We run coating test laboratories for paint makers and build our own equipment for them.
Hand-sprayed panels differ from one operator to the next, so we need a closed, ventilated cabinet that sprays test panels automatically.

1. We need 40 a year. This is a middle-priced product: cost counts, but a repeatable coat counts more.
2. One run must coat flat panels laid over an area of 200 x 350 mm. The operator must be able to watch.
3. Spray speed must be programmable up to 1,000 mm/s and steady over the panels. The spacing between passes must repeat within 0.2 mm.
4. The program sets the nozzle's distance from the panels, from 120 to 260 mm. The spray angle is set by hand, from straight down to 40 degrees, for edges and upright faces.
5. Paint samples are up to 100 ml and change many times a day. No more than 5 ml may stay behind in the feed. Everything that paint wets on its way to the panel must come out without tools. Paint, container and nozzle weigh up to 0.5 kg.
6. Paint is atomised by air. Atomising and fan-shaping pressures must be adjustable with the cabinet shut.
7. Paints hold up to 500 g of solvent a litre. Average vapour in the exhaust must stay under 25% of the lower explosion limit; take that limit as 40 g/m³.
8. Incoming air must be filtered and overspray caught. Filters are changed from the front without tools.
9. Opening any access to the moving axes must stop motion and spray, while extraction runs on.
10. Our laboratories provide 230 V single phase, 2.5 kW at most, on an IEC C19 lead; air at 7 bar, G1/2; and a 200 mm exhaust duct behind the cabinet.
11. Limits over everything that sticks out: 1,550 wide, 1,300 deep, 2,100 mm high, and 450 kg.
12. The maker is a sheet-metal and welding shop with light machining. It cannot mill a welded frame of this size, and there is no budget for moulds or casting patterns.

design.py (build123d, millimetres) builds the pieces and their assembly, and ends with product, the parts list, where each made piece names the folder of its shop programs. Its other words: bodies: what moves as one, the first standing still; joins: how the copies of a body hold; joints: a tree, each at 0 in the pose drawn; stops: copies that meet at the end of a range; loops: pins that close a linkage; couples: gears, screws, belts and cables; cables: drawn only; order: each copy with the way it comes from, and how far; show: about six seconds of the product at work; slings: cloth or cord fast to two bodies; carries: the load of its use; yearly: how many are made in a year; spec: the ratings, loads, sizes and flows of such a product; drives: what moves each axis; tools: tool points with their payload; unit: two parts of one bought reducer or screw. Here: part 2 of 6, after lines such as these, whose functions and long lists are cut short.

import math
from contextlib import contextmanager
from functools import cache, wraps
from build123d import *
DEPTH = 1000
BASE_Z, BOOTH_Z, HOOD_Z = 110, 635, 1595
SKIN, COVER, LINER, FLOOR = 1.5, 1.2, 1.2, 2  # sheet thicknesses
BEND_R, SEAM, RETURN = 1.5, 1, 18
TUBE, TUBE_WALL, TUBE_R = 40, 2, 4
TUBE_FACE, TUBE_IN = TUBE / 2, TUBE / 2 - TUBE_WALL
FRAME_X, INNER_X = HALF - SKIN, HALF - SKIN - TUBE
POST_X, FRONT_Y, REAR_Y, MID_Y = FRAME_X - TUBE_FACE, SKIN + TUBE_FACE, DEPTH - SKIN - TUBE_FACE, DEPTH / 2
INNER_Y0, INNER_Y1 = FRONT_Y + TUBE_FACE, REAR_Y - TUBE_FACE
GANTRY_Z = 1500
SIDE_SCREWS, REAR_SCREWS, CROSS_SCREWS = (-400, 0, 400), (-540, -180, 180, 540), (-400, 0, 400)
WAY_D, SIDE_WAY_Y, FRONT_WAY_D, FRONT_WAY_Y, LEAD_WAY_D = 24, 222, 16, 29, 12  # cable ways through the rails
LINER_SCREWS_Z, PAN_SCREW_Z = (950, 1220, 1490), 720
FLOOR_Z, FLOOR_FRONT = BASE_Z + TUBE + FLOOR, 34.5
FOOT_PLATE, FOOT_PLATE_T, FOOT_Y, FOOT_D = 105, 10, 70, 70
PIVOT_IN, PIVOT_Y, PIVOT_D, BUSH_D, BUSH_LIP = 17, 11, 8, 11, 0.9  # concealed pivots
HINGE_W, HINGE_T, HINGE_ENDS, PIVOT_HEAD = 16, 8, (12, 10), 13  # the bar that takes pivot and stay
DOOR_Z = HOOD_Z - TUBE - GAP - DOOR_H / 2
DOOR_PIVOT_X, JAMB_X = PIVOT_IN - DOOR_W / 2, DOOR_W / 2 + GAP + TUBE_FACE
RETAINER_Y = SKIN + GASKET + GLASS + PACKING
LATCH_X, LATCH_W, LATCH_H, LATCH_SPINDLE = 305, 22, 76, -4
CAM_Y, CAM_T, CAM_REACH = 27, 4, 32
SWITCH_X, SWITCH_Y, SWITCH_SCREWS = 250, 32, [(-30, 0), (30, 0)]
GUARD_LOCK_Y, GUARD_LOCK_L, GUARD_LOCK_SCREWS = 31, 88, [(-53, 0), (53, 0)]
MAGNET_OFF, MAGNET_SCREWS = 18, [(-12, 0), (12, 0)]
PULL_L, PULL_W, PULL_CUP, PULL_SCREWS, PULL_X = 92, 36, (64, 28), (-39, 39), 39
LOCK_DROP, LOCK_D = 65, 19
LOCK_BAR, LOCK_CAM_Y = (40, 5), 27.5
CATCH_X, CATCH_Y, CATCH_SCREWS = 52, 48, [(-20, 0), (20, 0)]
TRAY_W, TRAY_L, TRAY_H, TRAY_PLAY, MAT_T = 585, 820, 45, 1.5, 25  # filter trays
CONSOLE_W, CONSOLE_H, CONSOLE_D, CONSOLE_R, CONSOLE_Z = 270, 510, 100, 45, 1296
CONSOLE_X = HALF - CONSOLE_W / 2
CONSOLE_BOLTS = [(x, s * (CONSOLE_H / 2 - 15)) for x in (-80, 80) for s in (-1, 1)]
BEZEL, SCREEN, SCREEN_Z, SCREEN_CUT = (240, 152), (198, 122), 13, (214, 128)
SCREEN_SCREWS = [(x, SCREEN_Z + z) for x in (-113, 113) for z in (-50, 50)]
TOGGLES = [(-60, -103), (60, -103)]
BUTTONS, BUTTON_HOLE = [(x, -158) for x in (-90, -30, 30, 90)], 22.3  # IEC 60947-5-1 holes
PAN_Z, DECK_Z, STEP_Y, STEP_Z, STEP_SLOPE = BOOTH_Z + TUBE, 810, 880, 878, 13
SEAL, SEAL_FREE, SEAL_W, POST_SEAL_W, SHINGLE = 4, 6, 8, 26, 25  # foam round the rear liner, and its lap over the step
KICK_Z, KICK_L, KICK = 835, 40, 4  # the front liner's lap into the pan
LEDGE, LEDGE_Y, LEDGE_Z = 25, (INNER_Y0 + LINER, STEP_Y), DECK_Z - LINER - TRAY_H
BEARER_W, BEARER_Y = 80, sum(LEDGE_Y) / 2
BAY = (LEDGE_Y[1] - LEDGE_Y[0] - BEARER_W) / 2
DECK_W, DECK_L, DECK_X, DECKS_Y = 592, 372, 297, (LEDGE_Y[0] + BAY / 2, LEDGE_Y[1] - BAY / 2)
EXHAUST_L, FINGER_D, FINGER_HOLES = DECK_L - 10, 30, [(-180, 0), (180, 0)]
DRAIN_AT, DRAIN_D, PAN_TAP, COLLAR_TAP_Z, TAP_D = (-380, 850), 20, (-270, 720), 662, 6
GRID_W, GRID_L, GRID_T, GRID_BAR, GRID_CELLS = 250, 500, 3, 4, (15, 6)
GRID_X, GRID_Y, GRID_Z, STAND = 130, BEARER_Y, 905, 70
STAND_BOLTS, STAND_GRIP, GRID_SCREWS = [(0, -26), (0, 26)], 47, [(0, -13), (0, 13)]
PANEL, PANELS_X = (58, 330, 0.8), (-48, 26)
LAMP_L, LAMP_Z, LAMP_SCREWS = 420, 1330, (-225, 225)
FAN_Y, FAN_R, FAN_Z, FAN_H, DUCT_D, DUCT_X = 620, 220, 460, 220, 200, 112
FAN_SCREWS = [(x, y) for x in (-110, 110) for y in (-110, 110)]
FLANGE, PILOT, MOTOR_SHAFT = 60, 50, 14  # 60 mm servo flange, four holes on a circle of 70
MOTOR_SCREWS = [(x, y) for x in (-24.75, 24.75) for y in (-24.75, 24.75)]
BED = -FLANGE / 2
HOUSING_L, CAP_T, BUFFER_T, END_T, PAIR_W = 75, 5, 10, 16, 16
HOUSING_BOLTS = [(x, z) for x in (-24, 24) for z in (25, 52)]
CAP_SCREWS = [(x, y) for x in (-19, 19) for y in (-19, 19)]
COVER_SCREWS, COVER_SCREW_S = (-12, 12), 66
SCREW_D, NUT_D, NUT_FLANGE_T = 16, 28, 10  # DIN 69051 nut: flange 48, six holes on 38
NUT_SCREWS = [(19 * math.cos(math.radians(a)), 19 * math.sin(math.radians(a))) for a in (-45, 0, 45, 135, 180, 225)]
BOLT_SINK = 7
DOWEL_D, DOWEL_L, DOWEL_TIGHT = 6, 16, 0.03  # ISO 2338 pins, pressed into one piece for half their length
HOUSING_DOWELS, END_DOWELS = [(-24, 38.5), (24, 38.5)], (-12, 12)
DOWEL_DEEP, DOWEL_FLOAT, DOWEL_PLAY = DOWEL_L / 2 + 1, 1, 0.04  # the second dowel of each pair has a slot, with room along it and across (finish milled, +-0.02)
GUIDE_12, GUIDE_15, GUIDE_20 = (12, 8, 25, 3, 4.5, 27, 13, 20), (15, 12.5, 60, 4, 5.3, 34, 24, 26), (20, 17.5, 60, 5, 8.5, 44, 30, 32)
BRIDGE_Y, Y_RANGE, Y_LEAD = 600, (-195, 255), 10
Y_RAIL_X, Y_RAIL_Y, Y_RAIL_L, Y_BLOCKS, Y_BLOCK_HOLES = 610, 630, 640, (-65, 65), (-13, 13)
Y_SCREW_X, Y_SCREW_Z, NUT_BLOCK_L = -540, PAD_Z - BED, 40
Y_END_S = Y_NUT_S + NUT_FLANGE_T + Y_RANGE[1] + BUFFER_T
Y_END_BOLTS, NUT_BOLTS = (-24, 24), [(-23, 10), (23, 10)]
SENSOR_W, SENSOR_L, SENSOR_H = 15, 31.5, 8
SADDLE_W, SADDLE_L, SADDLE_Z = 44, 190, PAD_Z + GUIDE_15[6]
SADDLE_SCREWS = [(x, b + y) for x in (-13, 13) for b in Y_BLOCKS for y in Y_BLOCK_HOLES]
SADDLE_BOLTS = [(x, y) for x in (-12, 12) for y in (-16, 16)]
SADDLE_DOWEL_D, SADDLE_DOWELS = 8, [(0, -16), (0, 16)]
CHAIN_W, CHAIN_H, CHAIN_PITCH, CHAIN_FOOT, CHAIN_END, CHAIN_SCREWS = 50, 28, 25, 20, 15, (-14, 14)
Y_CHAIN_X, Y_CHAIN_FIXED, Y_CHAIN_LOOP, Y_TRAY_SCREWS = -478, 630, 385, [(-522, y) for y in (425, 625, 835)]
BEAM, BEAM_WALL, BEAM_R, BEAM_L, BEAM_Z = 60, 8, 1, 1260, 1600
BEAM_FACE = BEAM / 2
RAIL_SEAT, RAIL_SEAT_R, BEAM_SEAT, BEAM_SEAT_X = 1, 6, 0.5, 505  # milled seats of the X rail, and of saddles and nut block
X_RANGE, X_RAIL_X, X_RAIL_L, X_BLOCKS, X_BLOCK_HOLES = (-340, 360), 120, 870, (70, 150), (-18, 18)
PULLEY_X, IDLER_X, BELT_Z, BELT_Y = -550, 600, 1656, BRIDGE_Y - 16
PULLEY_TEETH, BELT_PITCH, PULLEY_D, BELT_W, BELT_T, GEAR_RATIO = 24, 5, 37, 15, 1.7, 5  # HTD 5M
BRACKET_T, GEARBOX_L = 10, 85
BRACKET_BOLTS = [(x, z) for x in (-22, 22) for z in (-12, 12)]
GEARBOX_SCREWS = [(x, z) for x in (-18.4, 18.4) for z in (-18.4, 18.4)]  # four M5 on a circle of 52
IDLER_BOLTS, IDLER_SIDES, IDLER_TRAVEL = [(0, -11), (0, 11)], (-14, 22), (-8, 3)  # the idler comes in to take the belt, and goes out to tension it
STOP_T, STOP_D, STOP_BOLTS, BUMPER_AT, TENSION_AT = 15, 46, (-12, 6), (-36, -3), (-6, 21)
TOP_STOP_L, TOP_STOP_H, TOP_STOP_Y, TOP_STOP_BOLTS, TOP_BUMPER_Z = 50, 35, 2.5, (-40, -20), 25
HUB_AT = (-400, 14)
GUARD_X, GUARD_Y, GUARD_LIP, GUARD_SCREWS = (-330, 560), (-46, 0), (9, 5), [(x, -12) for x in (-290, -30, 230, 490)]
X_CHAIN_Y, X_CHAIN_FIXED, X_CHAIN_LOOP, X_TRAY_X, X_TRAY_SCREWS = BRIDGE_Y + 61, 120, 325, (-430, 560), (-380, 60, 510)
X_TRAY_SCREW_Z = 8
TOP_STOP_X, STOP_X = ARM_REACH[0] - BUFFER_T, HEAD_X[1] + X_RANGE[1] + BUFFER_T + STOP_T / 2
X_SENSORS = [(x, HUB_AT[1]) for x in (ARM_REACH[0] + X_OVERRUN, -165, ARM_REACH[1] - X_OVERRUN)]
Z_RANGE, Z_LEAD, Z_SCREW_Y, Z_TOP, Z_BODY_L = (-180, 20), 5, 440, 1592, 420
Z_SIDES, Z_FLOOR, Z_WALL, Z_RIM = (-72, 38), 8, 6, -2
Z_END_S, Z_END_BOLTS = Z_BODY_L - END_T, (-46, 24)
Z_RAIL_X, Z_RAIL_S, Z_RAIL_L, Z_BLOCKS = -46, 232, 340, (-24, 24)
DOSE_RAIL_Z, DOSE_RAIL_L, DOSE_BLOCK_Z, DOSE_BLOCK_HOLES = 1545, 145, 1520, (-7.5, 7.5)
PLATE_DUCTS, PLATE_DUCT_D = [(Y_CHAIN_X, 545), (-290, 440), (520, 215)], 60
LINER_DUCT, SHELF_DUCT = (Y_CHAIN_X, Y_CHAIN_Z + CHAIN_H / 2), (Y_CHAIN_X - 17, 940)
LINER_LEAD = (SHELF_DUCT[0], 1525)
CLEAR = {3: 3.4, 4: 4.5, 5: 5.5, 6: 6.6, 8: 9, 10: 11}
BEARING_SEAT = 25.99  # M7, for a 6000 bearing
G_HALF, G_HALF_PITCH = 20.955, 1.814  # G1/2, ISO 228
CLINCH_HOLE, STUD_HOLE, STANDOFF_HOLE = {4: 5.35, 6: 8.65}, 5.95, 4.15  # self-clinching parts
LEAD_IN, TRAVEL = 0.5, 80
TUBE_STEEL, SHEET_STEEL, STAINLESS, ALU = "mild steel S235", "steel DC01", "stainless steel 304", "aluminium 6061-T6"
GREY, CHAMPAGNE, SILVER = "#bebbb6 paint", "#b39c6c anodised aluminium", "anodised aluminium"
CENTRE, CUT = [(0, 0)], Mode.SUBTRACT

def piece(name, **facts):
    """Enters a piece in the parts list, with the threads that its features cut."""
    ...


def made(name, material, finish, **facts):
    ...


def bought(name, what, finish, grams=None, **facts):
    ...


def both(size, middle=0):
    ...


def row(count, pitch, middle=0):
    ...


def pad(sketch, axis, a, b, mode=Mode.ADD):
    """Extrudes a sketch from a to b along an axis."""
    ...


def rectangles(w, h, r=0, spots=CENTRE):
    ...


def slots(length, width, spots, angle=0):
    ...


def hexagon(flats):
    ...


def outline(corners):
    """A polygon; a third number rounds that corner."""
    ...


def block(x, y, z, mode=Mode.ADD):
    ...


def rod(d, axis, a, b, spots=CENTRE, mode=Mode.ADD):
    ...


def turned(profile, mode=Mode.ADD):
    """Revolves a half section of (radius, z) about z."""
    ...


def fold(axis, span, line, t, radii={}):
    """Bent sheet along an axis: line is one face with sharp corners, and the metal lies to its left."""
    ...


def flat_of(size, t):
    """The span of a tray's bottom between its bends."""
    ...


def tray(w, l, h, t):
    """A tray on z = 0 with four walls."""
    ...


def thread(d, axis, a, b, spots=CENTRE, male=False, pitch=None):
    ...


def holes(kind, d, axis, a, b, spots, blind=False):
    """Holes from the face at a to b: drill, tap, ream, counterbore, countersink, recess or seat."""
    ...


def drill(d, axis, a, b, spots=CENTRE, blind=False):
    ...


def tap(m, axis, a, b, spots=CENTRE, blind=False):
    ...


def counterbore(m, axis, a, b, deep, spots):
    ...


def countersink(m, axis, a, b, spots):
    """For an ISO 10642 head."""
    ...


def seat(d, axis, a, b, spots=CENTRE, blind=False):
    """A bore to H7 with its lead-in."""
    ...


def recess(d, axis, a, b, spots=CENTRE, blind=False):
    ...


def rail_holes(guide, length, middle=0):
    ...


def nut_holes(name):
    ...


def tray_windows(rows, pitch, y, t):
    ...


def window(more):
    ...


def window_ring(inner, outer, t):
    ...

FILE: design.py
@bought("Door seal", "EPDM hollow door seal 10 x 30, joined to a frame", "grey rubber", 250, material="rubber EPDM")
def make_door_seal():
    """Drawn solid and at its free height: the latch squeezes it by 3.5 against the front liner"""
    with BuildPart() as p:
        window_ring(10, 20, 30)
    return p.part


@bought("Weld bush", "stud-welding bush M4, 8 x 12", "steel", material=TUBE_STEEL)
def make_weld_bush():
    with BuildPart() as p:
        rod(8, "z", 0, RETAINER_Y - SKIN)
        tap(4, "z", RETAINER_Y - SKIN, 3)
    return p.part


@made("Pivot bush", "acetal (POM)", "black plastic")
def make_pivot_bush():
    r, bore, lip = BUSH_D / 2 + 0.04, PIVOT_D / 2, BUSH_LIP
    with BuildPart() as p:
        turned([(bore, lip), (7, lip), (7, 0), (r, 0), (r, -4.5), (r - LEAD_IN, -5), (bore, -5)])
    return p.part


@made("Pivot screw", "free-cutting steel 11SMnPb30", "zinc steel")
def make_pivot_screw():
    r, head, run_out, end = PIVOT_D / 2 - 0.075, PIVOT_HEAD / 2, -HINGE_T, -HINGE_T - 9
    with BuildPart() as p:
        turned([(0, 4), (head - LEAD_IN, 4), (head, 4 - LEAD_IN), (head, 0), (r, 0), (r, -1.5), (5, -1.5), (5, run_out + 1), (r, run_out), (r, end + LEAD_IN), (r - LEAD_IN, end), (0, end)])
        thread(10, "z", -1.5, run_out, male=True)
        block(both(1.6), both(PIVOT_HEAD), (2, 4), CUT)
    return p.part


@bought("Pull", "recessed pull 92 x 36, chromed zinc, with two M3 studs", "chrome", 55)
def make_pull():
    """Long along x, on a face at y = 0."""
    with BuildPart() as p:
        pad(rectangles(PULL_L, PULL_W - 4, 2), "y", -2, 0)
        pad(rectangles(14, PULL_W, 3, [(x, 0) for x in PULL_SCREWS]), "y", -3, 0)
        pad(rectangles(*PULL_CUP, 1.5), "y", 0, 15)
        pad(rectangles(PULL_CUP[0] - 3, PULL_CUP[1] - 3, 2), "y", 0, 13.5, CUT)
        pad(rectangles(PULL_CUP[0] - 3, PULL_CUP[1] - 9, 2, [(0, -3)]), "y", -2, 0, CUT)
        rod(3, "y", 0, 8, [(x, 0) for x in PULL_SCREWS])
        thread(3, "y", 0, 8, [(x, 0) for x in PULL_SCREWS], male=True)
    return p.part


LOCK, LATCH = "cam lock 19 x 25 with key", "flush cabinet latch 22 x 76 with push button"


@bought("Lock body", LOCK, "chrome", 35)
def make_lock_body():
    with BuildPart() as p:
        turned([(6, 3), (9, 3), (11, 1), (11, 0), (LOCK_D / 2, 0), (LOCK_D / 2, -25), (6, -25)])
        for x in (-10, 10):
            block(both(4, x), both(LOCK_D), (-25, 0), CUT)
        thread(LOCK_D, "z", 0, -25, male=True, pitch=1)
    return p.part


def spindle(top, deep):
    """It ends in a square of 8 for the cam."""
    rod(11.9, "z", top, -deep)
    block(both(8), both(8), (-deep, -deep - CAM_T))
    tap(4, "z", -deep - CAM_T, 10 - deep - CAM_T)


@bought("Lock plug", LOCK, "nickel", 20)
def make_lock_plug():
    with BuildPart() as p:
        spindle(3, LOCK_CAM_Y)
        block(both(1.6), both(7), (3, -5), CUT)
    return p.part


@bought("Cam", "steel cam 32 x 4 with ramped edges, for 8 mm square", "zinc steel", 20)
def make_cam():
    with BuildPart() as p:
        pad(slots(CAM_REACH + 10, 20, [(CAM_REACH / 2 - 5, 0)]), "z", -CAM_T, 0)
        chamfer(p.faces().sort_by(Axis.Z)[-1].edges(), CAM_T - 1)
        block(both(8.1), both(8.1), (-CAM_T, 0), CUT)
    return p.part


@bought("Latch body", LATCH, "#c9c9c9 paint", 90)
def make_latch_body():
    """Its face looks along +z, and y is up."""
    with BuildPart() as p:
        pad(rectangles(LATCH_W, LATCH_H, 2), "z", 0, 2)
        pad(rectangles(LATCH_W - 4, LATCH_H - 8, 1.5), "z", -20, 0)
        rod(12, "z", 2, -20, [(0, LATCH_SPINDLE)], CUT)
        block(both(13), both(14, 17), (2, -3), CUT)
        tap(4, "z", -20, -10, [(0, 22)])
    return p.part


@bought("Latch button", LATCH, "#a01822 plastic", 2)
def make_latch_button():
    with BuildPart() as p:
        block(both(13), both(14, 17), (3, -3))
    return p.part


@bought("Latch handle", LATCH, "#c9c9c9 paint", 35)
def make_latch_handle():
    with BuildPart() as p:
        pad(rectangles(16, 39, 2, [(0, -12)]), "z", 2.1, 5)
        spindle(2.1, CAM_Y)
    return p.part


@bought("Latch clamp", "rear clamp for a flush cabinet latch", "zinc steel", 12)
def make_latch_clamp():
    with BuildPart() as p:
        block(both(24), both(16, 22), (-SKIN, -22))
        block(both(20), both(16, 22), (-SKIN, -20), CUT)
        drill(CLEAR[4], "z", -22, -20, [(0, 22)])
    return p.part


@bought("Door catch", "magnetic catch 50 N", "black plastic", 25)
def make_door_catch():
    with BuildPart() as p:
        block(both(50), both(14), (0, 5))
        block(both(28), (SKIN - CATCH_Y, 7), (5, 17))
        drill(CLEAR[4], "z", 5, 0, CATCH_SCREWS)
    return p.part


@bought("Door switch", "coded magnetic safety switch 24 V, two channels, sure to 5 mm, with plug", "yellow plastic", 60)
def make_door_switch():
    with BuildPart() as p:
        block(both(76), both(16), (-12, 0))
        block(both(40), both(16), (-28, 0))
        drill(CLEAR[4], "z", -12, 0, SWITCH_SCREWS)
    return p.part


@bought("Switch magnet", "coded magnet for a safety switch, 40 x 20 x 8", "yellow plastic", 15)
def make_switch_magnet():
    with BuildPart() as p:
        pad(rectangles(40, 20, 2), "z", 0, 8)
        counterbore(4, "z", 8, 0, 4.2, MAGNET_SCREWS)
    return p.part


@bought("Guard lock", "coded solenoid guard lock 24 V, 120 x 40 x 20, two channels, locked by spring, 1000 N, with plug", "yellow plastic", 200)
def make_guard_lock():
    """It hangs under the head rail, and the door's tongue goes into its front."""
    with BuildPart() as p:
        block(both(120), both(20), (-12, 0))
        block(both(GUARD_LOCK_L), both(20), (-40, 0))
        block(both(14), (-10, 2), both(12, -MAGNET_OFF), CUT)
        drill(CLEAR[4], "z", -12, 0, GUARD_LOCK_SCREWS)
    return p.part


@bought("Lock tongue", "coded steel tongue for a solenoid guard lock", "zinc steel", 40)
def make_lock_tongue():
    with BuildPart() as p:
        pad(rectangles(40, 20, 2), "z", 0, 6)
        block(both(10), both(8), (6, 17))
        counterbore(4, "z", 6, 0, 4.2, MAGNET_SCREWS)
    return p.part


FOOT = "levelling foot M16 x 90, 70 across, with rubber pad"


@bought("Foot", FOOT, "chrome", 420)
def make_foot():
    with BuildPart() as p:
        turned([(0, 7), (FOOT_D / 2, 7), (FOOT_D / 2, 14, 2), (14, 31, 4), (13, 40), (8, 40), (8, 129), (7, 130), (0, 130)])
        pad(hexagon(24), "z", 43, 57)
        thread(16, "z", 57, 130, male=True)
    return p.part


@bought("Foot pad", FOOT, "#d8301c rubber", 35)
def make_foot_pad():
    with BuildPart() as p:
        turned([(0, 0), (FOOT_D / 2 + 1, 0, 2), (FOOT_D / 2 + 1, 7), (0, 7)])
    return p.part


# ---------------------------------------------------------------- console
@made("Console shell", SHEET_STEEL, GREY)
def make_console_shell():
    h, d, lip = CONSOLE_H / 2, CONSOLE_D, 30
    with BuildPart() as p:
        fold("x", both(CONSOLE_W - 2 * SKIN), [(0, h - lip), (0, h), (-d, h), (-d, -h), (0, -h), (0, lip - h)], SKIN, {2: CONSOLE_R - SKIN, 3: CONSOLE_R - SKIN})
        pad(rectangles(*SCREEN_CUT, 2, [(0, SCREEN_Z)]), "y", -d, SKIN - d, CUT)
        drill(CLEAR[3], "y", -d, SKIN - d, SCREEN_SCREWS)
        drill(6.4, "y", -d, SKIN - d, TOGGLES)
        drill(BUTTON_HOLE, "y", -d, SKIN - d, BUTTONS)
        drill(CLINCH_HOLE[6], "y", 0, -SKIN, CONSOLE_BOLTS)
    return p.part


@made("Console cheek", SHEET_STEEL, GREY)
def make_console_cheek():
    h = CONSOLE_H / 2
    with BuildPart() as p:
        pad(outline([(0, -h, 3), (0, h, 3), (-CONSOLE_D, h, CONSOLE_R), (-CONSOLE_D, -h, CONSOLE_R)]), "x", *both(SKIN))
    return p.part


TOUCHSCREEN = "touchscreen panel 9 inch, 24 V 8 W"


@bought("Touchscreen", TOUCHSCREEN, "#e9bd92 paint", 800)
def make_touchscreen():
    with BuildPart() as p:
        pad(rectangles(*BEZEL, 3), "z", 0, 8)
        chamfer(p.faces().sort_by(Axis.Z)[-1].edges(), 2.5)
        pad(rectangles(*SCREEN), "z", 5, 8, CUT)
        pad(rectangles(SCREEN_CUT[0] - 1, SCREEN_CUT[1] - 1, 3), "z", -34, 0)
        block(both(30), both(12, -45), (-42, -34))
        tap(3, "z", 0, 5.5, [(x, z - SCREEN_Z) for x, z in SCREEN_SCREWS])
    return p.part


@bought("Screen glass", TOUCHSCREEN, "#2b2524 plastic", 150)
def make_screen_glass():
    with BuildPart() as p:
        pad(rectangles(*SCREEN), "z", 5, 7)
    return p.part


def operator_body(bezel_top, on=0):
    """A 22 mm operator: bezel, threaded barrel and contact block."""
    turned([(0, 4), (11, 4), (11, bezel_top), (13.5, bezel_top), (14.5, bezel_top - 2), (14.5, on), (11, on), (11, -18), (9.5, -18), (9.5, -42), (0, -42)])
    thread(22, "z", 0, -18, male=True, pitch=1)


def lens():
    turned([(0, 4), (11, 4), (11, 11, 1.5), (0, 11)])


LAMP_BUTTON, START_BUTTON = "lit push button 22 mm, yellow, 24 V", "push button 22 mm, green, 1 NO, 24 V"
SELECTOR, STOP_BUTTON = "selector switch 22 mm, off-on, 3 NO, 24 V", "emergency stop button 22 mm, 40 mm mushroom, 2 NC, 24 V"


@bought("Working button", LAMP_BUTTON, "chrome", 45)
def make_working_button():
    with BuildPart() as p:
        operator_body(10)
    return p.part


@bought("Working lens", LAMP_BUTTON, "#e8c81a plastic", 3)
def make_working_lens():
    with BuildPart() as p:
        lens()
    return p.part


@bought("Start button", START_BUTTON, "chrome", 45)
def make_start_button():
    with BuildPart() as p:
        operator_body(10)
    return p.part


@bought("Start cap", START_BUTTON, "#0f9a50 plastic", 3)
def make_start_cap():
    with BuildPart() as p:
        lens()
    return p.part


@bought("Selector", SELECTOR, "chrome", 45)
def make_selector():
    with BuildPart() as p:
        operator_body(8)
    return p.part


@bought("Selector knob", SELECTOR, "black plastic", 6)
def make_selector_knob():
    with BuildPart() as p:
        turned([(0, 4), (11, 4), (11, 8), (13, 8), (13, 12, 1), (0, 12)])
        pad(slots(26, 7, CENTRE, 135), "z", 12, 25)
    return p.part


@bought("Stop button", STOP_BUTTON, "#e3d21c plastic", 55)
def make_stop_button():
    with BuildPart() as p:
        operator_body(14)
        rod(52, "z", 0, 1.5)
    return p.part


@bought("Stop mushroom", STOP_BUTTON, "#d8202e plastic", 12)
def make_stop_mushroom():
    with BuildPart() as p:
        turned([(0, 4), (11, 4), (11, 20), (20, 22), (20, 32, 4), (0, 34)])
    return p.part


@bought("Toggle", "toggle switch M6 bush, on-off, 24 V", "nickel", 8)
def make_toggle():
    with BuildPart() as p:
        block(both(8), both(13), (-13, -SKIN))
        block(both(0.8), both(10), (-18, -13))
        turned([(0, -SKIN), (3, -SKIN), (3, 7), (1.3, 7), (1.8, 18, 1), (0, 18)])
        thread(6, "z", -SKIN, 7, male=True, pitch=0.75)
    return p.part


# ---------------------------------------------------------------- booth
COLLAR_Z, FAN_NECK = (-70, 25), 24
PAN_SCREWS = [(s * JAMB_X, PAN_SCREW_Z) for s in (-1, 1)]  # in its front wall, so that its floor stays tight
PAN_REAR, STEP_END = STEP_Y + LINER, INNER_Y1 - 1
STEP_COS, STEP_SIN = math.cos(math.radians(STEP_SLOPE)), math.sin(math.radians(STEP_SLOPE))


def on_step(y, over=0, zero=0):
    """The point (y, z) that lies so far over the step's top."""
    return y, STEP_Z + ((y - STEP_Y) * STEP_SIN + over) / STEP_COS - zero


STEP_UNDERSIDE = [on_step(y, -LINER, PAN_Z) for y in (PAN_REAR, STEP_END)]
LINER_X, LINER_Z = INNER_X - SEAL, (on_step(INNER_Y1, SEAL + LINER)[1], HOOD_Z - TUBE - SEAL)


@made("Pan", STAINLESS, "stainless steel")
def make_pan():
    """Drip pan and exhaust plenum, a trough between two welded ends; its rear wall rises into the step at the back of the booth."""
    with BuildPart() as p:
        fold("x", both(2 * INNER_X), [(INNER_Y0, DECK_Z - PAN_Z), (INNER_Y0, 0), (PAN_REAR, 0), *STEP_UNDERSIDE], LINER)
        drill(DUCT_D + 0.2, "z", 0, LINER, [(0, FAN_Y)])
        drill(DRAIN_D, "z", 0, LINER, [DRAIN_AT])
        drill(TAP_D, "y", PAN_REAR, STEP_Y, [(PAN_TAP[0], PAN_TAP[1] - PAN_Z)])
        drill(7, "y", *both(LINER, INNER_Y0 + LINER / 2), [(u, z - PAN_Z) for u, z in PAN_SCREWS])
    return p.part


@made("Pan end", STAINLESS, "stainless steel")
def make_pan_end():
    """Its cheek rises beside the step, behind the side liner"""
    deep, cheek = DECK_Z - PAN_Z, STEP_Y - SHINGLE
    with BuildPart() as p:
        pad(outline([(INNER_Y0, deep), (INNER_Y0, 0), (PAN_REAR, 0), *STEP_UNDERSIDE, on_step(STEP_END, SHINGLE, PAN_Z), on_step(cheek, SHINGLE, PAN_Z), (cheek, deep, 5)]), "x", *both(LINER))
    return p.part


@made("Pan collar", STAINLESS, "stainless steel")
def make_pan_collar():
    """It stands proud of the pan, so that drips stay out of the fan"""
    with BuildPart() as p:
        rod(DUCT_D, "z", *COLLAR_Z)
        rod(DUCT_D - 2 * FLOOR, "z", *COLLAR_Z, mode=CUT)
        drill(TAP_D, "x", -DUCT_D / 2, FLOOR + 1 - DUCT_D / 2, [(0, COLLAR_TAP_Z - PAN_Z)])
    return p.part


TAP_L, SOCKET_L = 18, 17


@bought("Pressure tap", "weld-on nipple for 6 mm tube, stainless", "stainless steel", material=STAINLESS)
def make_pressure_tap():
    r = TAP_D / 2
    with BuildPart() as p:
        turned([(1.2, -LINER), (r, -LINER), (r, 0), (7, 0), (7, 3), (2, 3), (2, TAP_L - 5), (2.5, TAP_L - 5), (1.8, TAP_L), (1.2, TAP_L)])
    return p.part


@bought("Drain socket", "weld-on half coupling G1/2, stainless", "stainless steel", material=STAINLESS)
def make_drain_socket():
    with BuildPart() as p:
        ring(G_HALF, 27, SOCKET_L)
        thread(G_HALF, "z", SOCKET_L, 0, pitch=G_HALF_PITCH)
    return p.part


@bought("Drain plug", "hexagon plug G1/2, stainless, with sealing edge", "stainless steel", material=STAINLESS)
def make_drain_plug():
    with BuildPart() as p:
        rod(G_HALF, "z", -14, 0)
        rod(26, "z", 0, 4)
        pad(hexagon(19), "z", 4, 12)
        thread(G_HALF, "z", 0, -14, male=True, pitch=G_HALF_PITCH)
    return p.part


@made("Bearer", STAINLESS, "stainless steel")
def make_bearer():
    """A tube across the pan, flush with the decks: it carries the panel grid's post"""
    with BuildPart() as p:
        pad(rectangles(BEARER_W, TUBE, TUBE_R), "x", -INNER_X, INNER_X)
        pad(rectangles(BEARER_W - 2 * TUBE_WALL, 2 * TUBE_IN, TUBE_R - TUBE_WALL), "x", -INNER_X, INNER_X, CUT)
        nut_holes("Bearer")
    return p.part


@made("Fan guard", STAINLESS, "stainless steel")
def make_fan_guard():
    """The fan runs on while the mats are changed: slots of 10 keep fingers out"""
    gap, bar, r = 10, 3, DUCT_D / 2 - 4
    with BuildPart() as p:
        rod(DUCT_D, "z", 0, GRID_T)
        for x in row(14, gap + bar):
            chord = 2 * int(math.sqrt(r ** 2 - (abs(x) + gap / 2) ** 2)) + bar
            count = math.ceil(chord / 55)
            pad(rectangles(gap, chord / count - bar, 1.5, [(x, y) for y in row(count, chord / count)]), "z", 0, GRID_T, CUT)
    return p.part


@bought("Duct connector", "flexible duct connector 200 x 56 with two hose clamps", "black rubber", 300, material="rubber EPDM")
def make_duct_connector():
    """It slides up the collar, and the fan comes out to the rear"""
    r = DUCT_D / 2 - 0.04
    with BuildPart() as p:
        turned([(r, 0), (r + 3, 0), (r + 3, 4), (r + 4, 4), (r + 4, 16), (r + 3, 16), (r + 3, 40), (r + 4, 40), (r + 4, 52), (r + 3, 52), (r + 3, 56), (r, 56)])
    return p.part


def ledge_section(length):
    fold("x", both(length), [(LEDGE, 0), (0, 0), (0, -LEDGE)], LINER)


@made("Ledge", STAINLESS, "stainless steel")
def make_ledge():
    with BuildPart() as p:
        ledge_section(2 * INNER_X - 2)
    return p.part


@made("Side ledge", STAINLESS, "stainless steel")
def make_side_ledge():
    """With these each tray lies on a closed frame, and no air passes its mat by"""
    with BuildPart() as p:
        ledge_section(BAY - 2 * LEDGE)
    return p.part


@made("Exhaust tray", STAINLESS, "stainless steel")
def make_exhaust_tray():
    with BuildPart() as p:
        tray(TRAY_W, EXHAUST_L, TRAY_H, LINER)
        tray_windows(2, 170, 0, LINER)
    return p.part


@bought("Exhaust mat", "glass fibre paint-stop mat, 580 x 357 x 25", "green felt", 110, material="felt")
def make_exhaust_mat():
    with BuildPart() as p:
        block(both(TRAY_W - 5), both(EXHAUST_L - 5), (0, MAT_T))
    return p.part


@made("Deck", STAINLESS, "stainless steel")
def make_deck():
    """Drawn upside down: its walls go over the exhaust tray. It lifts by two finger holes and passes the door flat. Holes and slots are 13% of its area"""
    with BuildPart() as p:
        tray(DECK_W, DECK_L, 20, LINER)
        pad(slots(130, 9, [(x, y) for x in row(12, 45) for y in row(2, 190)], 90), "z", 0, LINER, CUT)
        drill(FINGER_D, "z", 0, LINER, FINGER_HOLES)
    return p.part


@made("Front liner", STAINLESS, "stainless steel")
def make_front_liner():
    """Its lower edge is kicked in, and laps into the pan"""
    knee, top, kick = KICK_Z - DOOR_Z, HOOD_Z - 5 - DOOR_Z, math.radians(KICK)
    with BuildPart() as p:
        fold("x", both(2 * INNER_X - 3), [(0, top), (0, knee), (KICK_L * math.sin(kick), knee - KICK_L * math.cos(kick))], LINER)
        pad(window(9), "y", 0, LINER, CUT)
        drill(7, "y", 0, LINER, [(s * JAMB_X, z - DOOR_Z) for s in (-1, 1) for z in LINER_SCREWS_Z])
        drill(LEAD_WAY_D, "y", 0, LINER, [(CONSOLE_X + x, CONSOLE_Z + z - DOOR_Z) for x, z in CONSOLE_BOLTS])  # for the key to the console's bolts
    return p.part


@bought("Blanking plug", "blanking plug for a 12 mm hole in 1.2 mm", "grey rubber", 1, material="rubber")
def make_blanking_plug():
    r = LEAD_WAY_D / 2
    with BuildPart() as p:
        turned([(0, 0), (r - 1.5, 0), (r - 1.5, -LINER - 2), (r, -LINER - 2), (r + 0.6, -LINER), (r, -LINER), (r, 0), (r + 2, 0), (r + 2, 1.5), (0, 1.5)])
    return p.part


@made("Side liner", STAINLESS, "stainless steel")
def make_side_liner():
    """It laps into the pan"""
    front, rear, low, top = INNER_Y0 + 2, INNER_Y1 - 0.5, DECK_Z - 20, GANTRY_Z - 5
    with BuildPart() as p:
        pad(outline([(front + 3, low), (STEP_Y - 0.5, low), on_step(STEP_Y - 0.5, 1), on_step(rear, 1), (rear, top), (front, top), (front, KICK_Z)]), "x", *both(LINER))
        pad(rectangles(BEARER_W + 4, 2 * (DECK_Z + 1 - low), 2, [(BEARER_Y, low)]), "x", *both(LINER), CUT)
        drill(7, "x", *both(LINER), [(MID_Y + y, GANTRY_Z - TUBE_FACE) for y in SIDE_SCREWS])
        drill(CLEAR[5], "x", *both(LINER), [(MID_Y + y, LAMP_Z) for y in LAMP_SCREWS])
        drill(18, "x", *both(LINER), [(MID_Y, LAMP_Z)])
    return p.part


@made("Rear liner", STAINLESS, "stainless steel")
def make_rear_liner():
    """Its flanges stand off the frame on foam, and its lower edge laps over the pan's step."""
    low, top = LINER_Z
    with BuildPart() as p:
        fold("z", (low + BEND_R, top - BEND_R - LINER), [(-LINER_X, 32), (-LINER_X, 0), (LINER_X, 0), (LINER_X, 32)], LINER)
        fold("x", flat_of(2 * LINER_X, LINER), [(TUBE_R + SEAL_W, top), (0, top), (0, low), (-SHINGLE * STEP_COS, low - SHINGLE * STEP_SIN)], LINER)
        for s in (-1, 1):
            drill(7, "x", s * LINER_X, s * (LINER_X - LINER), [(TUBE_FACE, z) for z in LINER_SCREWS_Z])
        drill(PLATE_DUCT_D, "y", 0, LINER, [LINER_DUCT])
        drill(LEAD_WAY_D, "y", 0, LINER, [LINER_LEAD])
    return p.part


@made("Post seal", "foam", "grey rubber")
def make_post_seal():
    """Closed-cell EPDM between the rear liner and a post, drawn at its free thickness and squeezed by a third"""
    low, top = LINER_Z
    with BuildPart() as p:
        pad(rectangles(POST_SEAL_W, top - low, 0, [(TUBE_R + POST_SEAL_W / 2, (low + top) / 2)]), "x", *both(SEAL_FREE))
        drill(7, "x", *both(SEAL_FREE), [(TUBE_FACE, z) for z in LINER_SCREWS_Z])
    return p.part


@made("Cross seal", "foam", "grey rubber")
def make_cross_seal():
    """The same foam, over the rear liner and under its lap"""
    with BuildPart() as p:
        block(flat_of(2 * LINER_X, LINER), both(SEAL_W), (0, SEAL_FREE))
    return p.part


BEAD_TOP = GANTRY_Z - 5


def bead(leg, low):
    pad(outline([(0, 0), (leg, 0), (0, leg)]), "z", low, BEAD_TOP)


@bought("Front bead", "bead of polyurethane seam sealant", "grey rubber", material="rubber")
def make_front_bead():
    with BuildPart() as p:
        bead(4, KICK_Z + 1)
    return p.part


@bought("Rear bead", "wide bead of polyurethane seam sealant", "grey rubber", material="rubber")
def make_rear_bead():
    with BuildPart() as p:
        bead(9, LINER_Z[0] + BEND_R)
    return p.part


@bought("Lamp", "sealed LED booth lamp behind glass, 24 V 12 W, IP67", "white plastic", 1100)
def make_lamp():
    """Long along y, shining along +z"""
    with BuildPart() as p:
        pad(rectangles(80, LAMP_L, 12), "z", 0, 26)
        fillet(p.faces().sort_by(Axis.Z)[-1].edges(), 6)
        pad(rectangles(30, LAMP_L + 50, 6), "z", 0, 4)
        rod(16, "z", -10, 0)
        drill(CLEAR[5], "z", 4, 0, [(0, y) for y in LAMP_SCREWS])
    return p.part


@made("Grid stand", ALU, SILVER)
def make_grid_stand():
    high = GRID_Z - GRID_T - DECK_Z
    with BuildPart() as p:
        block(both(STAND), both(STAND), (0, high))
        counterbore(6, "z", high, 0, high - STAND_GRIP, STAND_BOLTS)
        tap(4, "z", high, high - 11, GRID_SCREWS, True)
    return p.part


@made("Panel grid", STAINLESS, "stainless steel")
def make_panel_grid():
    pitch = (GRID_W - GRID_BAR) / GRID_CELLS[0], (GRID_L - GRID_BAR) / GRID_CELLS[1]
    cells = [(x, y) for x in row(GRID_CELLS[0], pitch[0]) for y in row(GRID_CELLS[1], pitch[1]) if abs(x) > pitch[0] / 2 or abs(y) > pitch[1]]
    with BuildPart() as p:
        pad(rectangles(GRID_W, GRID_L, 3), "z", -GRID_T, 0)
        pad(rectangles(pitch[0] - GRID_BAR, pitch[1] - GRID_BAR, 1.5, cells), "z", -GRID_T, 0, CUT)
        countersink(4, "z", 0, -GRID_T, GRID_SCREWS)
    return p.part


@bought("Test panel", "tinplate test panel 58 x 330", "steel", material=SHEET_STEEL, prop=True)
def make_test_panel():
    with BuildPart() as p:
        pad(rectangles(*PANEL[:2], 2), "z", 0, PANEL[2])
    return p.part


FAN = "spark-resistant centrifugal fan with motor 230 V 370 W, 1000 m3/h, 200 mm"


@bought("Fan", FAN, "#7d8a96 paint", 13500)
def make_fan():
    """Scroll, motor and foot; z = 0 is the floor"""
    mid = FAN_Z - FLOOR_Z
    low, top = both(FAN_H, mid)
    outlet = DEPTH + 45 - FAN_Y
    with BuildPart() as p:
        pad(rectangles(250, 250, 12), "z", 0, 4)
        rod(130, "z", 4, low)
        with Locations((0, 0, low / 2)):
            with PolarLocations(69, 16):
                Box(12, 3, low - 70)
        block(both(70), (-112, -60), both(80, low / 2))
        rod(2 * FAN_R, "z", low, top)
        rod(DUCT_D, "y", 0, outlet, [(DUCT_X, mid)])
        rod(DUCT_D, "z", top, top + FAN_NECK)
        rod(2 * FAN_R - 4, "z", low + 2, top - 2, mode=CUT)
        rod(DUCT_D - 4, "y", 0, outlet, [(DUCT_X, mid)], CUT)
        rod(DUCT_D - 4, "z", top - 2, top + FAN_NECK, mode=CUT)
        for u in row(17, 11):  # finger guard
            block(both(2, DUCT_X + u), (outlet - 3, outlet), both(2 * math.sqrt((DUCT_D / 2 - 1) ** 2 - u * u), mid))
        rod(19.1, "z", low - 60, low + 2, mode=CUT)
        drill(7, "z", 4, 0, FAN_SCREWS)
    return p.part


@bought("Fan impeller", FAN, "aluminium", 1800)
def make_fan_impeller():
    with BuildPart() as p:
        rod(19, "z", -59.9, 12)
        rod(300, "z", 10, 14)
        with Locations((0, 0, 100)):
            with PolarLocations(125, 12):
                Box(46, 2, 180, rotation=(0, 0, 30))
        turned([(100, 188), (150, 188), (150, 191), (100, 191)])
    return p.part


# ---------------------------------------------------------------- linear guides
def rail_section(guide, play=0):
    w, h = guide[0] / 2 + play, guide[1]
    half = [(w, 0), (w, 0.45 * h - play), (w - 1.2, 0.55 * h - play), (w - 1.2, 0.7 * h + play), (w, 0.8 * h + play), (w, h + play)]
    return outline(half + [(-x, y) for x, y in half[::-1]])


def guide_rail(guide, length):
    """Along z, standing on y = 0."""
    pad(rail_section(guide), "z", *both(length))
    counterbore(guide[3], "y", guide[1], 0, guide[4], [(0, z) for z in rail_holes(guide, length)])


def guide_block(guide, length, screws, m, deep):
    w, h, spacing = guide[5:]
    block(both(w), (h / 5, h), both(length - 14))
    block(both(w - 1), (h / 5, h - 1), both(length))
    rod(h / 5, "z", length / 2, length / 2 + 1, [(0, (h + guide[1]) / 2)])
    pad(rail_section(guide, 0.03), "z", *both(length + 2), CUT)
    tap(m, "y", h, h - deep, [(x, z) for x in both(spacing) for z in screws])


Y_GUIDE, X_GUIDE = "linear guide EG15, rail 640 with two blocks", "linear guide HG20, rail 870 with two blocks"
Z_GUIDE, DOSE_GUIDE = "linear guide EG15, rail 340 with two short blocks", "linear guide MGN12, rail 145 with one block"


@bought("Y rail", Y_GUIDE, "steel", 790)
def make_y_rail():
    with BuildPart() as p:
        guide_rail(GUIDE_15, Y_RAIL_L)
    return p.part


@bought("Y block", Y_GUIDE, "steel", 150)
def make_y_block():
    with BuildPart() as p:
        guide_block(GUIDE_15, 57, Y_BLOCK_HOLES, 4, 6)
    return p.part


@bought("X rail", X_GUIDE, "steel", 1950)
def make_x_rail():
    with BuildPart() as p:
        guide_rail(GUIDE_20, X_RAIL_L)
    return p.part


@bought("X block", X_GUIDE, "steel", 300)
def make_x_block():
    with BuildPart() as p:
        guide_block(GUIDE_20, 77, X_BLOCK_HOLES, 5, 6)
    return p.part


@bought("Z rail", Z_GUIDE, "steel", 420)
def make_z_rail():
    with BuildPart() as p:
        guide_rail(GUIDE_15, Z_RAIL_L)
    return p.part


@bought("Z block", Z_GUIDE, "steel", 90)
def make_z_block():
    with BuildPart() as p:
        guide_block(GUIDE_15, 40, [0], 4, 6)
    return p.part


@bought("Dose rail", DOSE_GUIDE, "steel", 95)
def make_dose_rail():
    with BuildPart() as p:
        guide_rail(GUIDE_12, DOSE_RAIL_L)
    return p.part


@bought("Dose block", DOSE_GUIDE, "steel", 34)
def make_dose_block():
    with BuildPart() as p:
        guide_block(GUIDE_12, 35, DOSE_BLOCK_HOLES, 3, 3.5)
    return p.part


# ---------------------------------------------------------------- motors and ball screw drives
SERVO_400, SERVO_200 = "AC servo motor 230 V 400 W, 1.27 N m, 17-bit encoder", "AC servo motor 230 V 200 W, 0.64 N m, 17-bit encoder, 24 V brake"
SERVO_L, POWER_PLUG, ENCODER_PLUG = 105, (FLANGE / 2 + 12, 0, -55), (FLANGE / 2 + 12, 0, -90)


def servo_case():
    """The flange's face is z = 0; the plugs look along +x."""
    pad(rectangles(FLANGE, FLANGE, 4), "z", -8, 0)
    rod(PILOT - 0.03, "z", 0, 3)
    with BuildSketch() as body:
        RegularPolygon(FLANGE / 2, 8, major_radius=False, rotation=22.5)
    pad(body.sketch, "z", -78, -8)
    rod(FLANGE - 2, "z", -SERVO_L, -78)
    for x, _, z in (POWER_PLUG, ENCODER_PLUG):
        block((FLANGE / 2 - 4, x), both(16), both(18, z))
    rod(MOTOR_SHAFT + 0.1, "z", -95, 3, mode=CUT)
    rod(30.6, "z", -62.1, -17.9, mode=CUT)
    drill(CLEAR[5], "z", -8, 0, MOTOR_SCREWS)


def servo_rotor():
    r = MOTOR_SHAFT / 2
    turned([(0, -94), (r, -94), (r, -62), (15, -62), (15, -18), (r, -18), (r, 29.5), (r - LEAD_IN, 30), (0, 30)])


@bought("Servo 400", SERVO_400, "black paint", 950)
def make_servo_400():
    with BuildPart() as p:
        servo_case()
    return p.part

@bought("Servo 400 rotor", SERVO_400, "steel", 300)
def make_servo_400_rotor():
    with BuildPart() as p:
        servo_rotor()
    return p.part


@bought("Servo 200", SERVO_200, "black paint", 1000)
def make_servo_200():
    with BuildPart() as p:
        servo_case()
    return p.part


@bought("Servo 200 rotor", SERVO_200, "steel", 250)
def make_servo_200_rotor():
    with BuildPart() as p:
        servo_rotor()
    return p.part


PAIR_S = HOUSING_L - PAIR_W


def dowel_slots(d, spots, angle=0):
    return slots(d + DOWEL_FLOAT, d + DOWEL_PLAY, spots, angle)


def dowel_holes(spots):
    """The first dowel locates the piece in a reamed hole; the second holds it square, in a slot that points at the first."""
    holes("ream", DOWEL_D, "y", BED, BED + DOWEL_DEEP, spots[:1], True)
    pad(dowel_slots(DOWEL_D, spots[1:]), "y", BED, BED + DOWEL_DEEP, CUT)


@made("Bearing housing", ALU, SILVER)
def make_bearing_housing():
    """Carries the motor, hides the coupling and seats the fixed bearing pair."""
    with BuildPart() as p:
        pad(rectangles(FLANGE, FLANGE, 2), "z", 0, HOUSING_L)
        seat(PILOT, "z", 0, 4, blind=True)
        recess(36, "z", 0, PAIR_S - 3, blind=True)
        seat(28, "z", HOUSING_L, PAIR_S, blind=True)
        recess(24, "z", HOUSING_L, PAIR_S - 3)
        tap(5, "z", 0, 10, MOTOR_SCREWS, True)
        tap(4, "z", HOUSING_L, HOUSING_L - 9, CAP_SCREWS, True)
        counterbore(5, "y", -BED, BED, BOLT_SINK, HOUSING_BOLTS)
        dowel_holes(HOUSING_DOWELS)
        drill(9, "y", -BED, 10, [(HUB_SCREW_R, s) for s in HUBS_S])
        tap(4, "y", -BED, -BED - 8, [(x, COVER_SCREW_S) for x in COVER_SCREWS], True)
    return p.part


@made("Bearing cap", ALU, SILVER)
def make_bearing_cap():
    with BuildPart() as p:
        pad(rectangles(52, 52, 5), "z", 0, CAP_T)
        recess(22, "z", CAP_T, 0)
        drill(CLEAR[4], "z", CAP_T, 0, CAP_SCREWS)
    return p.part


def end_block(sides, bolts):
    pad(rectangles(sides[1] - sides[0], FLANGE, 2, [(sum(sides) / 2, 0)]), "z", 0, END_T)
    seat(BEARING_SEAT, "z", END_T, 6, blind=True)
    recess(22, "z", END_T, 0)
    counterbore(5, "y", -BED, BED, BOLT_SINK, [(x, END_T / 2) for x in bolts])
    dowel_holes([(x, END_T / 2) for x in END_DOWELS])


@made("Y end block", ALU, SILVER)
def make_y_end_block():
    with BuildPart() as p:
        end_block(both(FLANGE + 4), Y_END_BOLTS)
    return p.part


@made("Z end block", ALU, SILVER)
def make_z_end_block():
    with BuildPart() as p:
        end_block((Z_SIDES[0] + Z_WALL + 0.5, Z_SIDES[1] - Z_WALL - 0.5), Z_END_BOLTS)
        tap(4, "y", -BED, -BED - 8, [(x, END_T / 2) for x in COVER_SCREWS], True)
    return p.part


PAIR = "angular-contact bearing pair 7001 DB, 12 x 28 x 16, sealed"


def ring(inner, outer, w):
    rod(outer, "z", 0, w)
    rod(inner, "z", 0, w, mode=CUT)


@bought("Pair outer ring", PAIR, "steel", 28)
def make_pair_outer_ring():
    with BuildPart() as p:
        ring(17.2, 28, PAIR_W)
    return p.part


@bought("Pair inner ring", PAIR, "steel", 14)
def make_pair_inner_ring():
    with BuildPart() as p:
        ring(12, 17.1, PAIR_W)
    return p.part


@piece("Bearing outer ring", bought="BEARING 6000")
def make_bearing_outer_ring():
    with BuildPart() as p:
        ring(15.2, 26, 8)
        chamfer([e for e in p.edges().filter_by(GeomType.CIRCLE) if e.radius > 12], 0.3)
    return p.part


@piece("Bearing inner ring", bought="BEARING 6000")
def make_bearing_inner_ring():
    with BuildPart() as p:
        ring(10, 15.1, 8)
    return p.part


@bought("Lock nut", "self-locking bearing nut M12 x 1", "blackened steel", 12)
def make_lock_nut():
    with BuildPart() as p:
        pad(hexagon(19), "z", -8, -1)
        rod(16.5, "z", -1, 0)
        rod(12, "z", -8, 0, mode=CUT)
        thread(12, "z", -8, 0, pitch=1)
    return p.part


HUB_SCREW_R, HUB_SEAT, HUBS_S = 10.5, 4, (21.5, 44.5)


def slit_hub(z):
    """A slit 11 long, with the M3 screw's seat on one side and its thread on the other."""
    block((4, 15), both(1.2), both(11, z), CUT)
    rod(6, "y", HUB_SEAT, 15, [(HUB_SCREW_R, z)], CUT)
    drill(CLEAR[3], "y", HUB_SEAT, 0, [(HUB_SCREW_R, z)])
    tap(3, "y", -0.6, -12, [(HUB_SCREW_R, z)])


@bought("Coupling", "clamping jaw coupling 30 x 34, bores 14 and 10", "aluminium", 55)
def make_coupling():
    with BuildPart() as p:
        turned([(MOTOR_SHAFT / 2, 16), (15, 16), (15, 28), (14, 28), (14, 38), (15, 38), (15, 50), (5, 50), (5, 36), (0, 36), (0, 31), (MOTOR_SHAFT / 2, 31)])
        for z in HUBS_S:
            slit_hub(z)
    return p.part


def ball_screw(end, lead):
    """With machined ends; end is where the end block begins. The ball track is drawn as rings."""
    r = SCREW_D / 2
    track = [q for s in range(HOUSING_L + 15, int(end) - 10, lead) for q in ((r, s - 1.5), (r - 1.2, s), (r, s + 1.5))]
    turned([(0, 37), (4.5, 37), (5, 37.5), (5, 50.5), (6, 50.5), (6, HOUSING_L), (r, HOUSING_L), *track, (r, end + 4), (6.5, end + 4), (6.5, end + 6), (5.005, end + 6), (5.005, end + 15), (4.5, end + 15.5), (0, end + 15.5)])
    thread(12, "z", 50.5, PAIR_S + 0.5, male=True, pitch=1)


def ball_nut(length):
    """The flange bears on z = 0."""
    rod(48, "z", 0, NUT_FLANGE_T)
    block(both(48), both(40), (0, NUT_FLANGE_T), Mode.INTERSECT)
    turned([(0, 0), (NUT_D / 2 - 0.02, 0), (NUT_D / 2 - 0.02, 1 - length), (NUT_D / 2 - 1, -length), (0, -length)])
    rod(SCREW_D + 0.1, "z", -length, NUT_FLANGE_T, mode=CUT)
    drill(CLEAR[5], "z", NUT_FLANGE_T, 0, NUT_SCREWS)


Y_BALL_SCREW, Z_BALL_SCREW = "ball screw SFU 1610 with nut, machined ends", "ball screw SFU 1605 with nut, machined ends"


@bought("Y screw", Y_BALL_SCREW, "steel", 820)
def make_y_screw():
    with BuildPart() as p:
        ball_screw(Y_END_S, Y_LEAD)
    return p.part


@bought("Y nut", Y_BALL_SCREW, "steel", 220)
def make_y_nut():
    with BuildPart() as p:
        ball_nut(37)
    return p.part


@bought("Z screw", Z_BALL_SCREW, "steel", 520)
def make_z_screw():
    with BuildPart() as p:
        ball_screw(Z_END_S, Z_LEAD)
    return p.part


@bought("Z nut", Z_BALL_SCREW, "steel", 190)
def make_z_nut():
    with BuildPart() as p:
        ball_nut(32)
    return p.part


@made("Buffer ring", "rubber NBR", "black rubber")
def make_buffer_ring():
    with BuildPart() as p:
        ring(18, 28.5, BUFFER_T)
    return p.part


@bought("Bumper", "rubber bumper 15 x 10 with M4 stud", "black rubber", 5)
def make_bumper():
    with BuildPart() as p:
        turned([(0, -7), (2, -7), (2, 0), (7.5, 0), (7.5, BUFFER_T, 1.5), (0, BUFFER_T)])
        thread(4, "z", 0, -7, male=True)
    return p.part


@bought("Sensor", "inductive proximity sensor 24 V PNP, 15 x 31.5 x 8, range 8 on steel", "black plastic", 15)
def make_sensor():
    """Its lead leaves at -y. Aluminium passes it at 2 mm at most, stainless steel at 3."""
    with BuildPart() as p:
        pad(rectangles(SENSOR_W, SENSOR_L, 1.5), "z", 0, SENSOR_H)
        counterbore(3, "z", SENSOR_H, 0, SENSOR_H - 3.5, CENTRE)
    return p.part


# ---------------------------------------------------------------- bridge
BEAM_SEAT_Z = BEAM_Z - BEAM_FACE + BEAM_SEAT
SADDLE_H, NUT_BLOCK_TOP = BEAM_SEAT_Z - SADDLE_Z, BEAM_SEAT_Z - Y_SCREW_Z


@made("Y nut block", ALU, SILVER)
def make_y_nut_block():
    """The nut's flange bears on z = 0."""
    with BuildPart() as p:
        pad(outline([(-30, -20.5, 3), (30, -20.5, 3), (30, NUT_BLOCK_TOP), (-30, NUT_BLOCK_TOP)]), "z", -NUT_BLOCK_L, 0)
        seat(NUT_D, "z", 0, -38, blind=True)
        recess(20, "z", 0, -NUT_BLOCK_L)
        tap(5, "z", 0, -12, NUT_SCREWS, True)
        tap(6, "y", NUT_BLOCK_TOP, NUT_BLOCK_TOP - 12, [(x, y - NUT_BLOCK_L / 2) for x, y in NUT_BOLTS], True)
    return p.part


@made("Saddle", ALU, SILVER)
def make_saddle():
    with BuildPart() as p:
        pad(rectangles(SADDLE_W, SADDLE_L, 4), "z", 0, SADDLE_H)
        for s in (-1, 1):
            block(both(SADDLE_W), (s * (BEAM_FACE + 8), s * SADDLE_L / 2), (15, SADDLE_H), CUT)
        drill(CLEAR[4], "z", 15, 0, SADDLE_SCREWS)
        counterbore(6, "z", 0, SADDLE_H, 13, SADDLE_BOLTS)
        holes("ream", SADDLE_DOWEL_D - DOWEL_TIGHT, "z", SADDLE_H, SADDLE_H - DOWEL_L / 2, SADDLE_DOWELS, True)
    return p.part


BEAM_IN = BEAM_FACE - BEAM_WALL
BEAM_DUCTS = [(Y_CHAIN_X + x, -9) for x in (-13.5, 13.5)]
BOX_SCREWS = (-30, 30)
RAIL_SEAT_L, RAIL_SEAT_W, RAIL_SEAT_Z = X_RAIL_L + 2 * RAIL_SEAT_R + 2, GUIDE_20[0] + 1, 0.5


@made("Bridge beam", ALU, SILVER)
def make_bridge_beam():
    """The X rail rests on the lower edge of its seat, and dowels hold the saddles square to it."""
    rail, under = RAIL_SEAT - BEAM_FACE, BEAM_SEAT - BEAM_FACE
    with BuildPart() as p:
        pad(rectangles(BEAM, BEAM, BEAM_R), "x", *both(BEAM_L))
        pad(rectangles(2 * BEAM_IN, 2 * BEAM_IN), "x", *both(BEAM_L), CUT)
        pad(rectangles(RAIL_SEAT_L, RAIL_SEAT_W, RAIL_SEAT_R, [(X_RAIL_X, RAIL_SEAT_Z)]), "y", -BEAM_FACE, rail, CUT)
        for s in (-1, 1):
            block((s * BEAM_SEAT_X, s * BEAM_L / 2), both(BEAM), (-BEAM_FACE, under), CUT)
        tap(5, "y", rail, -BEAM_IN, [(x, 0) for x in rail_holes(GUIDE_20, X_RAIL_L, X_RAIL_X)])
        tap(5, "y", -BEAM_FACE, -BEAM_IN, [(STOP_X, z) for z in STOP_BOLTS])
        tap(6, "y", -BEAM_FACE, -BEAM_IN, [(PULLEY_X + x, z) for x, z in BRACKET_BOLTS] + [(IDLER_X + x, z) for x, z in IDLER_BOLTS])
        tap(5, "y", BEAM_FACE, BEAM_IN, [(x, X_TRAY_SCREW_Z) for x in X_TRAY_SCREWS])
        drill(WAY_D, "y", -BEAM_FACE, BEAM_FACE, BEAM_DUCTS)
        tap(6, "z", under, -BEAM_IN, [(s * Y_RAIL_X + x, y) for s in (-1, 1) for x, y in SADDLE_BOLTS])
        front, rear = ([(s * Y_RAIL_X + x, y) for s in (-1, 1)] for x, y in SADDLE_DOWELS)
        holes("ream", SADDLE_DOWEL_D, "z", under, -BEAM_IN, front)
        pad(dowel_slots(SADDLE_DOWEL_D, rear, 90), "z", under, -BEAM_IN, CUT)
        tap(5, "z", -BEAM_FACE, -BEAM_IN, [(Y_CHAIN_X + x, -10) for x in CHAIN_SCREWS] + GUARD_SCREWS)
        tap(5, "z", BEAM_FACE, BEAM_IN, [(TOP_STOP_X + x, TOP_STOP_Y) for x in TOP_STOP_BOLTS])
        drill(CLEAR[6], "z", BEAM_FACE, -BEAM_FACE, [(Y_SCREW_X + x, y) for x, y in NUT_BOLTS])
        tap(3, "z", BEAM_FACE, BEAM_IN, X_SENSORS)
        tap(4, "z", BEAM_FACE, BEAM_IN, [(HUB_AT[0] + x, HUB_AT[1]) for x in BOX_SCREWS])
    return p.part


@made("Gearbox bracket", ALU, SILVER)
def make_gearbox_bracket():
    """The origin is on the beam's front face, at the height of its middle."""
    z = BELT_Z - BEAM_Z
    with BuildPart() as p:
        pad(rectangles(68, z + 58, 5, [(0, z / 2 + 5)]), "y", -BRACKET_T, 0)
        seat(40, "y", -BRACKET_T, 0, [(0, z)])
        drill(CLEAR[6], "y", -BRACKET_T, 0, BRACKET_BOLTS)
        counterbore(5, "y", 0, -BRACKET_T, 5, [(x, z + v) for x, v in GEARBOX_SCREWS])
    return p.part


GEARBOX = "planetary gearbox 60 mm, 5:1, for a 400 W servo"
GEARBOX_SHAFT_L, SUN_HUB = 34, 13.5 - GEARBOX_L


@bought("Gearbox", GEARBOX, "aluminium", 750)
def make_gearbox():
    with BuildPart() as p:
        rod(FLANGE, "z", 30 - GEARBOX_L, 0)
        rod(39.97, "z", 0, 3)
        pad(rectangles(FLANGE, FLANGE, 4), "z", -GEARBOX_L, 30 - GEARBOX_L)
        rod(PILOT, "z", -GEARBOX_L, 4 - GEARBOX_L, mode=CUT)
        rod(MOTOR_SHAFT + 0.1, "z", -GEARBOX_L, 3, mode=CUT)
        rod(32, "z", -GEARBOX_L, 34.1 - GEARBOX_L, mode=CUT)
        rod(8, "y", 0, FLANGE / 2, [(HUB_SCREW_R, SUN_HUB)], CUT)
        rod(44.4, "z", -40.1, -14.9, mode=CUT)
        tap(5, "z", 0, -10, GEARBOX_SCREWS)
        tap(5, "z", -GEARBOX_L, 12 - GEARBOX_L, MOTOR_SCREWS)
    return p.part


@bought("Gearbox input", GEARBOX, "steel", 90)
def make_gearbox_input():
    """The sun wheel with its clamping hub."""
    with BuildPart() as p:
        turned([(MOTOR_SHAFT / 2, 8 - GEARBOX_L), (15, 8 - GEARBOX_L), (15, 34 - GEARBOX_L), (5, 34 - GEARBOX_L), (5, -40.2), (0, -40.2), (0, 31 - GEARBOX_L), (MOTOR_SHAFT / 2, 31 - GEARBOX_L)])
        slit_hub(SUN_HUB)
    return p.part


@bought("Gearbox output", GEARBOX, "steel", 220)
def make_gearbox_output():
    """Planet carrier and shaft, with a DIN 6885 key 5 x 5."""
    r = MOTOR_SHAFT / 2
    with BuildPart() as p:
        turned([(0, -40), (22, -40), (22, -15), (r, -15), (r, 3.5), (8.5, 3.5), (8.5, 14), (r, 14), (r, GEARBOX_SHAFT_L - 1), (r - LEAD_IN, GEARBOX_SHAFT_L - 0.5), (0, GEARBOX_SHAFT_L - 0.5)])
        block((5, 9), both(5), (16, 31))
        tap(5, "z", GEARBOX_SHAFT_L - 0.5, GEARBOX_SHAFT_L - 14)
    return p.part


def toothed_wheel(bore):
    r, w = PULLEY_D / 2, BELT_W / 2 + 1
    turned([(bore / 2, -10), (22, -10), (22, -w), (r, -w), (r, w), (22, w), (22, 10), (bore / 2, 10)])
    with PolarLocations(r - 0.6, PULLEY_TEETH):
        Cylinder(1.5, 2 * w, mode=CUT)


@bought("Drive pulley", "timing pulley HTD 24-5M-15, bore 14 with keyway", "aluminium", 55)
def make_drive_pulley():
    with BuildPart() as p:
        toothed_wheel(MOTOR_SHAFT + 0.02)
        block((5, 9.3), both(5.02), both(20), CUT)
    return p.part


@bought("Idler pulley", "toothed idler HTD 24-5M-15, bore 26 with shoulder", "aluminium", 30)
def make_idler_pulley():
    """The belt runs on the same pitch circle here as on the drive pulley."""
    with BuildPart() as p:
        toothed_wheel(22)
        seat(BEARING_SEAT, "z", 10, -8, blind=True)
    return p.part


@made("Idler sleeve", "free-cutting steel 11SMnPb30", "blackened steel")
def make_idler_sleeve():
    with BuildPart() as p:
        turned([(CLEAR[6] / 2, 0), (6.5, 0), (6.5, 6), (4.995, 6), (4.995, 21.3), (4.5, 21.8), (CLEAR[6] / 2, 21.8)])
    return p.part


@made("Idler cap", "free-cutting steel 11SMnPb30", "blackened steel")
def make_idler_cap():
    with BuildPart() as p:
        ring(CLEAR[6], 14, 4)
    return p.part


@made("Idler plate", ALU, SILVER)
def make_idler_plate():
    """The slots let the tension screw push it out."""
    z = BELT_Z - BEAM_Z
    with BuildPart() as p:
        pad(rectangles(IDLER_SIDES[1] - IDLER_SIDES[0], z + 36, 5, [(sum(IDLER_SIDES) / 2, z / 2 - 4)]), "y", -BRACKET_T, 0)
        pad(slots(7 + IDLER_TRAVEL[1] - IDLER_TRAVEL[0], 7, [(x - sum(IDLER_TRAVEL) / 2, v) for x, v in IDLER_BOLTS]), "y", -BRACKET_T, 0, CUT)
        tap(6, "y", -BRACKET_T, 0, [(0, z)])
    return p.part


@bought("Belt", "timing belt HTD 5M, 15 wide, 2420 long, steel cord", "black rubber", 150, material="rubber")
def make_belt():
    """Only its back is drawn, without the teeth"""
    length = IDLER_X - PULLEY_X
    with BuildPart() as p:
        pad(slots(length + PULLEY_D + 2 * BELT_T, PULLEY_D + 2 * BELT_T, [(length / 2, 0)]), "y", *both(BELT_W))
        pad(slots(length + PULLEY_D, PULLEY_D, [(length / 2, 0)]), "y", *both(BELT_W), CUT)
    return p.part


@made("Stop block", ALU, SILVER)
def make_stop_block():
    with BuildPart() as p:
        pad(outline([(0, -22), (0, 28), (-STOP_D, 28, 4), (-STOP_D, -22, 4)]), "x", *both(STOP_T))
        tap(4, "x", *both(-STOP_T), [BUMPER_AT])
        tap(5, "x", *both(-STOP_T), [TENSION_AT])
        drill(CLEAR[5], "y", -STOP_D, 0, [(0, z) for z in STOP_BOLTS])
    return p.part
